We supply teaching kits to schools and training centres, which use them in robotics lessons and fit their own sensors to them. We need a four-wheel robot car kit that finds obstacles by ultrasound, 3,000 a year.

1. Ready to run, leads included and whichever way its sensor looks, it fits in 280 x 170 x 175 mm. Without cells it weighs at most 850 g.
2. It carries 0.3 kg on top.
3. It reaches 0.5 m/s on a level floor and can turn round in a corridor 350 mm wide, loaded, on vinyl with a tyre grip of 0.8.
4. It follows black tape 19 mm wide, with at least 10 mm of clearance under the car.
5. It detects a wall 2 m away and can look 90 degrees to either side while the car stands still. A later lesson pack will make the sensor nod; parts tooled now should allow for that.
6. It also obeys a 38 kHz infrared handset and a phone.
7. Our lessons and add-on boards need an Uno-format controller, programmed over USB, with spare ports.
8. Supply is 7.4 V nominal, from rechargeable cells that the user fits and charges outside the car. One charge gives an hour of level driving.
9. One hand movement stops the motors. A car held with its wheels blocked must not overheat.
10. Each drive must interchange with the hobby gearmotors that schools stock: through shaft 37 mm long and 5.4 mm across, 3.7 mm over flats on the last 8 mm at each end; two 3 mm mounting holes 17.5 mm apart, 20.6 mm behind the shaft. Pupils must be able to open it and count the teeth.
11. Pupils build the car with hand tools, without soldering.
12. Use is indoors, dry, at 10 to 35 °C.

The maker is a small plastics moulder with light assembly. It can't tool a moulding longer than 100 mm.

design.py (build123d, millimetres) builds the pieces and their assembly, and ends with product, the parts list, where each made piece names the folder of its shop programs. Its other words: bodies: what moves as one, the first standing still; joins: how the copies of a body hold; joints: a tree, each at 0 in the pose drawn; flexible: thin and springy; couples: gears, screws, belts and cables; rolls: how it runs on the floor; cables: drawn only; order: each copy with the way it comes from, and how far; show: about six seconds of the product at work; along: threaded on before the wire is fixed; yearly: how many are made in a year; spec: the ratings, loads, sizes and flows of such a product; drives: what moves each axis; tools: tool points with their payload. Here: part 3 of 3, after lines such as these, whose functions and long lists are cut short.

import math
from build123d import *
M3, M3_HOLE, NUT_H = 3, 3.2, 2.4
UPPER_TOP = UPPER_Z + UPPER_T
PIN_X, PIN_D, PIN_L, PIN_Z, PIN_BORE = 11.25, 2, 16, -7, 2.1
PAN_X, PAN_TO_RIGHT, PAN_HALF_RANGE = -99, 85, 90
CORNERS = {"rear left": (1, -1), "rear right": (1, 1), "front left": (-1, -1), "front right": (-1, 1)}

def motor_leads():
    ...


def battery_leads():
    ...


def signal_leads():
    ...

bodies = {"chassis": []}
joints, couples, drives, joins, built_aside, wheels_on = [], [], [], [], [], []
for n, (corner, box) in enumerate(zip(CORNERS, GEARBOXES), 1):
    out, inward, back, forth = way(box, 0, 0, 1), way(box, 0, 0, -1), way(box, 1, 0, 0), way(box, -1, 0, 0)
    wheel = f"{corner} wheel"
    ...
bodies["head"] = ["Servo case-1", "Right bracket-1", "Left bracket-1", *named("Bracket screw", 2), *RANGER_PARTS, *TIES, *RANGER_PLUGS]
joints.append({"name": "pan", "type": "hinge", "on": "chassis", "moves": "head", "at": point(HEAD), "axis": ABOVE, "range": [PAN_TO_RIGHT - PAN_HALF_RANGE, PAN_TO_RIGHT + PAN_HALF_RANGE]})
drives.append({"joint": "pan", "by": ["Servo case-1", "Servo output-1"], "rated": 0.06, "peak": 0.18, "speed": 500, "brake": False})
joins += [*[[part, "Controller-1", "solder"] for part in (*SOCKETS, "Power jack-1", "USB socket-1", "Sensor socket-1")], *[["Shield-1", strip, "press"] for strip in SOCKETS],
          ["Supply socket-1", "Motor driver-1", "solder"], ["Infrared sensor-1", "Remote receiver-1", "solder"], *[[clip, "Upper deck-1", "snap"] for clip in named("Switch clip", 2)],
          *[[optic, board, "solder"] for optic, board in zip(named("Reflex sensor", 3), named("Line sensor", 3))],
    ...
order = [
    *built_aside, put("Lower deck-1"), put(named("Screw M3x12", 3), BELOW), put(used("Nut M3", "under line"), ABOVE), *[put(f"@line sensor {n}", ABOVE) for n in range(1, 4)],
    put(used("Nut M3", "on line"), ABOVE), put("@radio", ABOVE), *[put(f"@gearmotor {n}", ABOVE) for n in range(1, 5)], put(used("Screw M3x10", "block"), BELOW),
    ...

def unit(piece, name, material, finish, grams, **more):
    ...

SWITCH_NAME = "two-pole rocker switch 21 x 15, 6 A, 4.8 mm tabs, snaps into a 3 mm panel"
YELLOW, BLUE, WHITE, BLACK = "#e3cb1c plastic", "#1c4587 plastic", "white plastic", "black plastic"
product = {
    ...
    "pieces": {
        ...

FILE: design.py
        **unit("Supply socket", "JST VH header, 2-way, side entry, 10 A", "PA6", WHITE, 0.7), **unit("Supply plug", "JST VH plug, 2-way, 10 A", "PA6", WHITE, 0.8),
        **unit("Sensor socket", "JST XH header, 8-way, top entry, 3 A", "PA6", WHITE, 0.8), **unit("Sensor plug", "JST XH plug, 8-way, 3 A", "PA6", WHITE, 0.7),
        **{f"Socket {n}-way": {"bought": f"socket strip 1 x {n}, 2.54 mm", "material": "PBT-GF30", "finish": BLACK} for n in (6, 8, 10)},
        **{f"Plug {n}-way": {"bought": f"jumper plug 1 x {n}, 2.54 mm", "material": "PA6", "finish": BLACK} for n in (1, 3, 4)},
        **unit("Jumper cap", "jumper cap, 2.54 mm", "PBT-GF30", "#1f9a5a plastic", 0.2),
        **unit("Eyelet", "brass eyelet 3 x 3.5", "brass C260", "brass", 0.2, set=True), **unit("Spring eyelet", "brass eyelet 3 x 4", "brass C260", "brass", 0.2, set=True),
        **unit("Solder tag", "solder tag 3.2 mm", "brass C260", "tin", 0.1),
        **unit("Contact spring", "conical contact spring with an eye, 9.6 x 11, wire 0.6", "spring steel", "nickel", 0.4),
        **unit("Fuse", "resettable PTC strap fuse, 15 V, holds 2.6 A, trips at 5.2 A", "epoxy", BLACK, 0.1),
        **unit("Battery switch", SWITCH_NAME, "PA6", BLACK, 4.9), **unit("Switch clip", SWITCH_NAME, "PA6", BLACK, 0.05, flexible=True),
        **unit("USB socket", "USB type B socket for boards", "steel DC01", "zinc steel", 3.5),
        **unit("Infrared sensor", "infrared receiver VS1838B, 38 kHz", "epoxy", BLACK, 0.4),
        "Gear pin": {"bought": f"ISO2338 {PIN_D}x{PIN_L}"},
        **{f"Screw M3x{length}": {"bought": f"ISO7045 M3x{length}"} for length in (6, 8, 10, 12, 16, 30)},
        "Nut M3": {"bought": "ISO4032 M3"}, "Lock nut": {"bought": "ISO10511 M3"}, "Board rest": {"bought": f"FOOT 6x{NUT_H}"},
        "Holder screw": {"bought": "ISO10642 M2.5x8"}, "Holder nut": {"bought": "ISO4032 M2.5"},
        "Case screw": {"bought": "TAPPING 1.7x10"}, "Small screw": {"bought": "TAPPING 1.7x5"}, "Horn screw": {"bought": "TAPPING 2x6"},
        "Bracket screw": {"bought": "TAPPING 2.2x13"},
    },
    "bodies": bodies,
    "joins": joins,
    "joints": joints,
    "couples": couples,
    "drives": drives,
    "rolls": {"along": [-1, 0, 0], "wheels": [[f"{corner} wheel", f"Tyre-{n}"] for n, corner in enumerate(CORNERS, 1)]},
    "tools": [{"on": "Upper deck-1", "at": [-35, 0, UPPER_TOP], "payload_kg": 0.3}],
    # Battery rail, 7.4 V: two protected 18650 cells in series, with the resettable fuse in the minus lead and the two-pole battery switch in the plus lead.
    #   One pole feeds the power plug, the other the driver's keyed plug; the minus lead runs to the power plug and on to the driver.
    #   Each side's bridge of four 5 A MOSFETs drops 0.2 V at a stall, so a stalled motor gets its 6 V, 1.2 A and 0.08 N m; no transistor makes over 0.4 W.
    # Logic rail, 5 V, 0.8 A, from 5.8 V at the jack: the controller's step-down regulator, through the shield to servo, ranger and remote receiver,
    #   and through the sensor socket to the line sensors and the Bluetooth module.
    # Stop: the battery switch cuts controller and driver off from the cells and their supplies from each other, so a USB lead can't feed the driver.
    #   With only the power plug out, or in a reset, the bridges' inputs are pulled low and the motors brake; the driver then draws 0.4 mA.
    #   The driver's gates run on the battery rail, its ground comes with the battery lead, and each of its inputs has a series resistor.
    # Left motors on one bridge, right motors on the other, each pair in parallel on red and black leads; the program holds their mean voltage to 6 V.
    #   The left bridge's inputs come from D11 and D10, the right one's from D9 and D6: D11 and D6 give each side its speed, D10 and D9 its direction.
    # Servo on D5, line sensors on D7, D4 and D3, remote receiver on D2, Bluetooth through a diode on D0, ranger on A0 and A1. The cells are charged outside.
    "cables": [*battery_leads(), *motor_leads(), *signal_leads()],
    "order": order,
    "show": [{"move": {"pan": PAN_TO_RIGHT}, "seconds": 0.7}, {"move": {"roll": 250}, "seconds": 1.6},
             {"move": {"pan": PAN_TO_RIGHT + 85}, "seconds": 0.7}, {"move": {"pan": 0}, "seconds": 1},
             {"move": {"pan": PAN_TO_RIGHT}, "seconds": 0.7}, {"move": {"roll": 0}, "seconds": 1.5}],
    "spec": {"grams": 765, "volts": 7.4, "size": [235, 145, 124]},
}
